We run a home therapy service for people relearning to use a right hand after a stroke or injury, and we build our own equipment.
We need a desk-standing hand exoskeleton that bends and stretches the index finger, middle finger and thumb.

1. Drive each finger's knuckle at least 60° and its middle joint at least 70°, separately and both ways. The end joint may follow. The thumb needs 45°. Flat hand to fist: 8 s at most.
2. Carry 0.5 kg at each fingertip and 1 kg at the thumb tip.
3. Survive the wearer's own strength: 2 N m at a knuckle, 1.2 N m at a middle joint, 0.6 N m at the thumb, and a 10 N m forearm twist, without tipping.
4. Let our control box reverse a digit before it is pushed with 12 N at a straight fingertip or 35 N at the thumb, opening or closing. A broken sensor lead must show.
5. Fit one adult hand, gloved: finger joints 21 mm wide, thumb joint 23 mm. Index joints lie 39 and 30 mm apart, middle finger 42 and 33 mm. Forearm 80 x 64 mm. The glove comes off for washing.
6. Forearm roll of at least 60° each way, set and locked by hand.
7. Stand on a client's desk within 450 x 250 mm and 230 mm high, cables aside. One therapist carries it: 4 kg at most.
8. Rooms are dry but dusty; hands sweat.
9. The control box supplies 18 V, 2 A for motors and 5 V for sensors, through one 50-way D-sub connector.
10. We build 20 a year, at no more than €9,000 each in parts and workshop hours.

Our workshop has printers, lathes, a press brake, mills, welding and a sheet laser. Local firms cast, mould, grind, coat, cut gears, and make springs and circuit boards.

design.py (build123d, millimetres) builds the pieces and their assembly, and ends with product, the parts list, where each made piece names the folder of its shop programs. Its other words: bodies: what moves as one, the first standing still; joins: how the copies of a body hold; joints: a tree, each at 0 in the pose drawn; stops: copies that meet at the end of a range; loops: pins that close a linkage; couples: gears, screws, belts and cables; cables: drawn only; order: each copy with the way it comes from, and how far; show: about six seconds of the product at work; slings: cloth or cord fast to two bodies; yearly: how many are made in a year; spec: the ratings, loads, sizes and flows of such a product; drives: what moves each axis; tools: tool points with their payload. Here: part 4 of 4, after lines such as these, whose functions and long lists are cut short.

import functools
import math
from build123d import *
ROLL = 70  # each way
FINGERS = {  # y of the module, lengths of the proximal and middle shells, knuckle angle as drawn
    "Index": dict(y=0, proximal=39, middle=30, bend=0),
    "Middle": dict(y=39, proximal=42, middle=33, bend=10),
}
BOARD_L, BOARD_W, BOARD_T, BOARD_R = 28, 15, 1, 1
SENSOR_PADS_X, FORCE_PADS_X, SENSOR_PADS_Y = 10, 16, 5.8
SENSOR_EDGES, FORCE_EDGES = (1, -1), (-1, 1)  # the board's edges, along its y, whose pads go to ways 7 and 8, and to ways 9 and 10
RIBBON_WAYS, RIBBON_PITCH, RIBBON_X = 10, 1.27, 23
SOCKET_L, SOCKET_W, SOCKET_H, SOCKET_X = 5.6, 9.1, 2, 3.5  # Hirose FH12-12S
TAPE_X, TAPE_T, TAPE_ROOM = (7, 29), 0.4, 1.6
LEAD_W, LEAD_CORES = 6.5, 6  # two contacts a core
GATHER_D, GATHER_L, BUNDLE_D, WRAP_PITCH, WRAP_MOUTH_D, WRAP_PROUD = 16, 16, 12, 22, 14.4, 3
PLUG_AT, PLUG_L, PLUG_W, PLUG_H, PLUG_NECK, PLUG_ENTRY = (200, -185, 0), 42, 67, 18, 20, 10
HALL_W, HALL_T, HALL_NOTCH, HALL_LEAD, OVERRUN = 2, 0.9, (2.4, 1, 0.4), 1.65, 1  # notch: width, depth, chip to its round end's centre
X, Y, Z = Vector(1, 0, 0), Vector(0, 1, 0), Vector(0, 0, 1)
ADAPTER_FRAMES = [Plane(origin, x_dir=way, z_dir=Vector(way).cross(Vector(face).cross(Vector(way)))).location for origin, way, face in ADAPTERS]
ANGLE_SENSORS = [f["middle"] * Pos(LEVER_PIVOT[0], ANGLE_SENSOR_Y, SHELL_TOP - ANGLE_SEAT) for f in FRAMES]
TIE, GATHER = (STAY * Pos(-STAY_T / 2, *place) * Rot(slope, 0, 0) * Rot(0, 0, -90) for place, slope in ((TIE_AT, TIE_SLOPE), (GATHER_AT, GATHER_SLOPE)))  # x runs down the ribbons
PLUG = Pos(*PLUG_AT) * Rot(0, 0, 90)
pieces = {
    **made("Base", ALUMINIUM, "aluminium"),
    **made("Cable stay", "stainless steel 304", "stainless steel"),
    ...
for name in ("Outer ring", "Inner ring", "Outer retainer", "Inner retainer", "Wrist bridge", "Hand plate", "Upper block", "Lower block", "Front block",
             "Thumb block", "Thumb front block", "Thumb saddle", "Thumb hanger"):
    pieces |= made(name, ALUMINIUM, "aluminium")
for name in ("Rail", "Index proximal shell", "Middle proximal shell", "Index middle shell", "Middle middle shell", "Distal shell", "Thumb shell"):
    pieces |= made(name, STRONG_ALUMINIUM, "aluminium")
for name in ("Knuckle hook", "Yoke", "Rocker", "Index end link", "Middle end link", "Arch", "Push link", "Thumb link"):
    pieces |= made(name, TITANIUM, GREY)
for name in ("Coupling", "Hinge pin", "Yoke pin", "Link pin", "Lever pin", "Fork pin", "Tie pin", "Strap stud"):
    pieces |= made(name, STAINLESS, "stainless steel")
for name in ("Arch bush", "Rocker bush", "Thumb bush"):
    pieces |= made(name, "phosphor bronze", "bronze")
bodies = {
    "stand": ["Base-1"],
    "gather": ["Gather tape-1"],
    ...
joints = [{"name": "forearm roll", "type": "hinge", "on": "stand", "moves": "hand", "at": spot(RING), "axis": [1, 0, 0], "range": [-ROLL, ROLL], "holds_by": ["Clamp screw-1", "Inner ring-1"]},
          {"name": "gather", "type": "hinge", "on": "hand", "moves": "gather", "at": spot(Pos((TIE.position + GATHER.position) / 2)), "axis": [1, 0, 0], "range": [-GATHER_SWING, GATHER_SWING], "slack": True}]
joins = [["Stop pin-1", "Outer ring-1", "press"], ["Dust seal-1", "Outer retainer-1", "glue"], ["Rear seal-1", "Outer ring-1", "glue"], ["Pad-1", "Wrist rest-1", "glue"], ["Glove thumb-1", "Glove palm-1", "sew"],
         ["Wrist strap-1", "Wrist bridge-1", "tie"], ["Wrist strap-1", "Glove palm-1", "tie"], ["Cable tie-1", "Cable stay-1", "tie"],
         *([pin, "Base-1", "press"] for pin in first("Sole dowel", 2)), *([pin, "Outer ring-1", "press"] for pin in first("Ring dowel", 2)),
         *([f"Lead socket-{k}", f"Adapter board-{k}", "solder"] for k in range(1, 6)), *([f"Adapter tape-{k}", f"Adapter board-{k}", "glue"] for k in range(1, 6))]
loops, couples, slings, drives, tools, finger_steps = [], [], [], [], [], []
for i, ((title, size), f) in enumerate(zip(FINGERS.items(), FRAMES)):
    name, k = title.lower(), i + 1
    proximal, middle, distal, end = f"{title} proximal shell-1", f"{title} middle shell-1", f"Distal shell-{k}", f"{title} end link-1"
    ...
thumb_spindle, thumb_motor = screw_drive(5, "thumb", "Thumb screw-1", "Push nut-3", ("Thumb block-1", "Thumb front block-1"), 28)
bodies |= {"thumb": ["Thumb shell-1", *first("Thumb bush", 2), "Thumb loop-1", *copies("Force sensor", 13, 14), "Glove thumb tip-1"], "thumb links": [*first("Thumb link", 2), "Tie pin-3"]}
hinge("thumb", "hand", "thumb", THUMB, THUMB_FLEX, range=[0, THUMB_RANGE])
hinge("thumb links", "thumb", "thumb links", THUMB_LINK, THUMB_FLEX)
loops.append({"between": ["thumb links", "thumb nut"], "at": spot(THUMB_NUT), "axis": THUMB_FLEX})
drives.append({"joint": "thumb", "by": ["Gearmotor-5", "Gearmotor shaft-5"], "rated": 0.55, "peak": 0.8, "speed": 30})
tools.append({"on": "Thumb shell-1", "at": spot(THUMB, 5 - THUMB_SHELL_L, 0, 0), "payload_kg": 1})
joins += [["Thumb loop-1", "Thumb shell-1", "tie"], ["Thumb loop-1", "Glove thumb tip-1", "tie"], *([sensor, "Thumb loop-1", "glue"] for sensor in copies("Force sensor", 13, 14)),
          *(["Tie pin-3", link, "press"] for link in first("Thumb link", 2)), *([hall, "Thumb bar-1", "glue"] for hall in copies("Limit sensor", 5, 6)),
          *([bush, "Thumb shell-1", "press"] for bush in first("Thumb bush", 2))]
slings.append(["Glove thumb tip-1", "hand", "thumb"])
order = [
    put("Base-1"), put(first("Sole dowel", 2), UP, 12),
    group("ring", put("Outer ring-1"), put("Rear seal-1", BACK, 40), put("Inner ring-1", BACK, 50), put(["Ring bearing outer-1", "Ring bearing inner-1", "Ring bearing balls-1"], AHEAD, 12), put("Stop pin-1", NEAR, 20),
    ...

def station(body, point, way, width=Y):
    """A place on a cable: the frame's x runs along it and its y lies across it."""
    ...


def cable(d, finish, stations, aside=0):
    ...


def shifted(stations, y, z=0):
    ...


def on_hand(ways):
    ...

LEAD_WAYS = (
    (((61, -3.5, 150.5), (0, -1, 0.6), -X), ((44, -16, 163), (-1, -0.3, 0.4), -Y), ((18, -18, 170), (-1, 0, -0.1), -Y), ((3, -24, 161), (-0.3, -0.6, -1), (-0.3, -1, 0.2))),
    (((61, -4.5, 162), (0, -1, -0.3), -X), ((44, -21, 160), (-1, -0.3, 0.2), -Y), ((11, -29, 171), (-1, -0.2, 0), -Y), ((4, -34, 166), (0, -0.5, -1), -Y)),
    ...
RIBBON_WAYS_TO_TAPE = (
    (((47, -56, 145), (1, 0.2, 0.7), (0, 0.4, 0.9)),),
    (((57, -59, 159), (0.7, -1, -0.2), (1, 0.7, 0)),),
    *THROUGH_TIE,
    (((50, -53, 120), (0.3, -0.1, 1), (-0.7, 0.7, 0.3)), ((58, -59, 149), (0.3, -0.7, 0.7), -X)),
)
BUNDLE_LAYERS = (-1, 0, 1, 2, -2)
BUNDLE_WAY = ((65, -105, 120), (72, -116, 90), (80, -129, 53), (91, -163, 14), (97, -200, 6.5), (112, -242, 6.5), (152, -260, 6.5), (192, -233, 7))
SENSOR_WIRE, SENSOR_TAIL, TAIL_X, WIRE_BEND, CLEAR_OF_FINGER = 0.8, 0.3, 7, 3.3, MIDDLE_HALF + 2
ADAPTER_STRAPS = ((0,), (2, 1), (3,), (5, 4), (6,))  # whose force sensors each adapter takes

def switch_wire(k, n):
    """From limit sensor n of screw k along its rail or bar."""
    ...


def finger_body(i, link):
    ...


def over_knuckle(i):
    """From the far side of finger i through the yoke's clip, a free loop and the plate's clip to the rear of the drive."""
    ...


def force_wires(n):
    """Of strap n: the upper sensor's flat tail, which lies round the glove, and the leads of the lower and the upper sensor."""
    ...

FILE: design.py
# The controller stands in a box of its own; the cables end at the plug.
# Motor rail: 18 V, 2 A, from its isolated medical supply through a 1.6 A fuse and the stop button's relay, which drops all five drives.
# Logic rail: 5 V, limited to 0.3 A, which stays on.
# Each motor (0.17 A rated, 0.5 A at stall): its own H bridge with current sensing, by ways 1 and 2 of its ribbon (1 A a way) and of its flexible lead.
# No bridge passes 0.24 A, 140 N at the nut. That guards the drive; the force sensors guard the wearer, beyond the friction of gearhead and screw.
# Each encoder: 5 V, A, B and 0 V on ways 3 to 6, to a counter input.
# The Hall limit sensors of each knuckle and of the thumb: a three-core lead apiece to the push nut's adapter, ways 7 and 8, to analogue inputs.
# They rest at 2.5 V, and block the bridge in that direction from 4 mT, 0.2 V off their rest, to the side of the magnet's near pole only:
# some 2.5 off its axis the field runs the other way, with about 5 mT, and must not stop the drive early.
# Each middle joint's angle sensor: a three-core lead to the upper screw's adapter, way 7, to an analogue input. It needs no homing, and stops both of the finger's drives outside the range set for the wearer.
# Every analogue input is pulled down by 470 kohm, so that a broken Hall lead or ribbon way reads 0 or 5 V too, and drops the relay.
# Each strap's two force sensors: a red lead from under the digit (opening) and a black one from its back (closing), in series from 5 V to 0 V at an adapter. Their middle goes by
# way 9 (root, tip, thumb) or 10 (middle strap) to an analogue input. It rests at 2.5 V; a broken lead reads 0 or 5 V, and drops the relay.
# The straps' forces times their levers are the torques on the wearer. In either direction a digit's drives reverse at 0.9 N m on the knuckle (10.5 N at a straight
# fingertip, 53 N at the root strap alone), 0.55 N m on the middle joint (12 N at the tip, 31 N at the middle strap) and 0.7 N m on the thumb (30 N).
# There is no brake and no fan: the friction of thread and gearhead holds 40 N at a nut without power.
# Above that the relay's resting contacts, which short ways 1 and 2 of each motor, let a nut creep at no more than 0.7 mm/s under 60 N.
# A finger's seven leads are clipped on both sides of its knuckle. The loop between the clips is 70 long, and the full bend takes 60 of it.
# Leads, adapters and ribbons all roll with the hand as far as the tie on the stay. Beyond it the harness hangs free, and draws 110 mm from its loop on the desk.
# At the roll's low stop the tie is 49 over the base and 18 from its edge: in bends of radius 36, tape and bundle pass 6 clear of it.
cables = []

for k, (frame, lead_way, ribbon_way, layer) in enumerate(zip(ADAPTER_FRAMES, LEAD_WAYS, RIBBON_WAYS_TO_TAPE, BUNDLE_LAYERS)):
    lead, core, mouth = on_hand(lead_way), LEAD_W / LEAD_CORES, frame * Pos(0, 0, BOARD_T + SOCKET_H / 2)
    facing = math.copysign(1, mouth.y_axis.direction.dot(lead[-1][1].y_axis.direction))  # the board's y against the lead's
    if facing < 0:
        mouth *= Rot(180, 0, 0)
    cables += [cable(core, "#5b3526 plastic", [*lead, ("hand", mouth), ("hand", mouth * Pos(SOCKET_X - 0.5, 0, 0))], (n - (LEAD_CORES - 1) / 2) * core) for n in range(LEAD_CORES)]
    gather = GATHER * Pos(0, 0, layer * RIBBON_PITCH) * Rot(180 * (k == 4), 0, 0)
    ribbon = [*(("hand", frame * Pos(x, 0, BOARD_T + TAPE_ROOM / 2)) for x in (RIBBON_X, TAPE_X[1] + 1)), *on_hand(ribbon_way), *(("gather", gather * Pos(x, 0, 0)) for x in (-WRAP_PROUD, GATHER_L / 2))]
    cables += [cable(RIBBON_PITCH, "#c5c7cb plastic" if n else "#b8387a plastic", ribbon, ((RIBBON_WAYS - 1) / 2 - n) * RIBBON_PITCH) for n in range(RIBBON_WAYS)]
    if k % 2:
        hall_wires = [[(finger_body(k // 2, "proximal"), ANGLE_SENSORS[k // 2] * Pos(0, HALL_W / 2, HALL_T / 2) * Rot(0, 0, 90)), *over_knuckle(k // 2)]]
    else:
        hall_wires = [switch_wire(k, n) for n in range(2)]
    wires = [(way, "black plastic", edge, 2, SENSOR_PADS_X) for edge, way in zip(SENSOR_EDGES, hall_wires)]  # way, colour, edge of the board, lane, first pad
    for edge, n in zip(FORCE_EDGES, ADAPTER_STRAPS[k]):
        tail, (under, over) = force_wires(n)
        cables.append(cable(SENSOR_TAIL, "black plastic", tail))
        wires += [(under, "#d8232f plastic", edge, 0, FORCE_PADS_X), (over, "black plastic", edge, 1, FORCE_PADS_X + 2 * RIBBON_PITCH)]
    for way, colour, edge, lane, pads_x in wires:  # along the back of the motor's lead, and past its socket
        side = facing * edge
        beside = shifted([("hand", mouth), ("hand", mouth * Pos(pads_x, 0, 0))], side * (SENSOR_PADS_Y + (lane - 1) * SENSOR_WIRE))
        cables.append(cable(SENSOR_WIRE, colour, [*way, *shifted(lead[1:], side * (lane + 1.5) * SENSOR_WIRE, -(core + SENSOR_WIRE) / 2), *beside]))
wrap_mouth = [("gather", GATHER * Pos(x, 0, 0)) for x in (-WRAP_PROUD, GATHER_L)]
hanging = Spline(*BUNDLE_WAY, (PLUG * Pos(PLUG_ENTRY - 1, 0, PLUG_H / 2)).position, tangents=((0.2, -0.42, -1), Y))
quarters, lay = 4 * round(hanging.length / WRAP_PITCH), math.degrees(math.atan2(math.pi * BUNDLE_D, WRAP_PITCH))
bundle = [station("stand", hanging @ (n / quarters), hanging % (n / quarters), (1, -0.1, 0.6)) for n in range(quarters + 1)]
wrap_seam = [(body, frame * Rot(90 * n, 0, 0) * Pos(0, BUNDLE_D / 2 - 0.1, 0) * Rot(0, -lay, 0)) for n, (body, frame) in enumerate(bundle[:-2])]
cables += [cable(BUNDLE_D, "#c3bccb plastic", [*wrap_mouth, *bundle[::4]]), cable(0.6, "#e4e2e8 plastic", wrap_seam),  # the five ribbons in spiral wrap
           cable(WRAP_MOUTH_D, "#c3bccb plastic", wrap_mouth)]  # its first turn stands out of the tape

product = {
    "name": "Hand rehabilitation exoskeleton",
    "yearly": 20,
    "pieces": pieces,
    "bodies": bodies,
    "joins": joins,
    "joints": joints,
    "stops": [{"joint": "forearm roll", "at": end, "between": ["Inner ring-1", "Stop pin-1"]} for end in (-ROLL, ROLL)],
    "loops": loops,
    "couples": couples,
    "slings": slings,
    "drives": drives,
    "tools": tools,
    "cables": cables,
    "order": order,
    "show": [
        {"move": {"index MCP": 35, "middle MCP": 30, "index PIP": 38, "middle PIP": 45, "thumb": 26}, "seconds": 1.8},
        {"move": {"index MCP": 0, "middle MCP": -10, "index PIP": 0, "middle PIP": 0, "thumb": 0}, "seconds": 1.5},
        {"move": {"index MCP": 10, "middle MCP": 5, "index PIP": 75, "middle PIP": 75, "forearm roll": -35, "gather": 25}, "seconds": 1.8},
        {"move": {"index MCP": 0, "middle MCP": 0, "index PIP": 0, "middle PIP": 0, "forearm roll": 0, "gather": 0}, "seconds": 1.5},
    ],
    "spec": {
        "grams": 3270,
        "volts": 18,
        "loads": [  # the wearer's own strength: 22 N at a fingertip, and a full twist of the forearm
            *({"joint": f"{name.lower()} {joint}", "newton_metres": torque} for name in FINGERS for joint, torque in (("MCP", 2), ("PIP", 1.2))),
            {"joint": "thumb", "newton_metres": 0.6},
            {"joint": "forearm roll", "newton_metres": 10},
        ],
    },
}
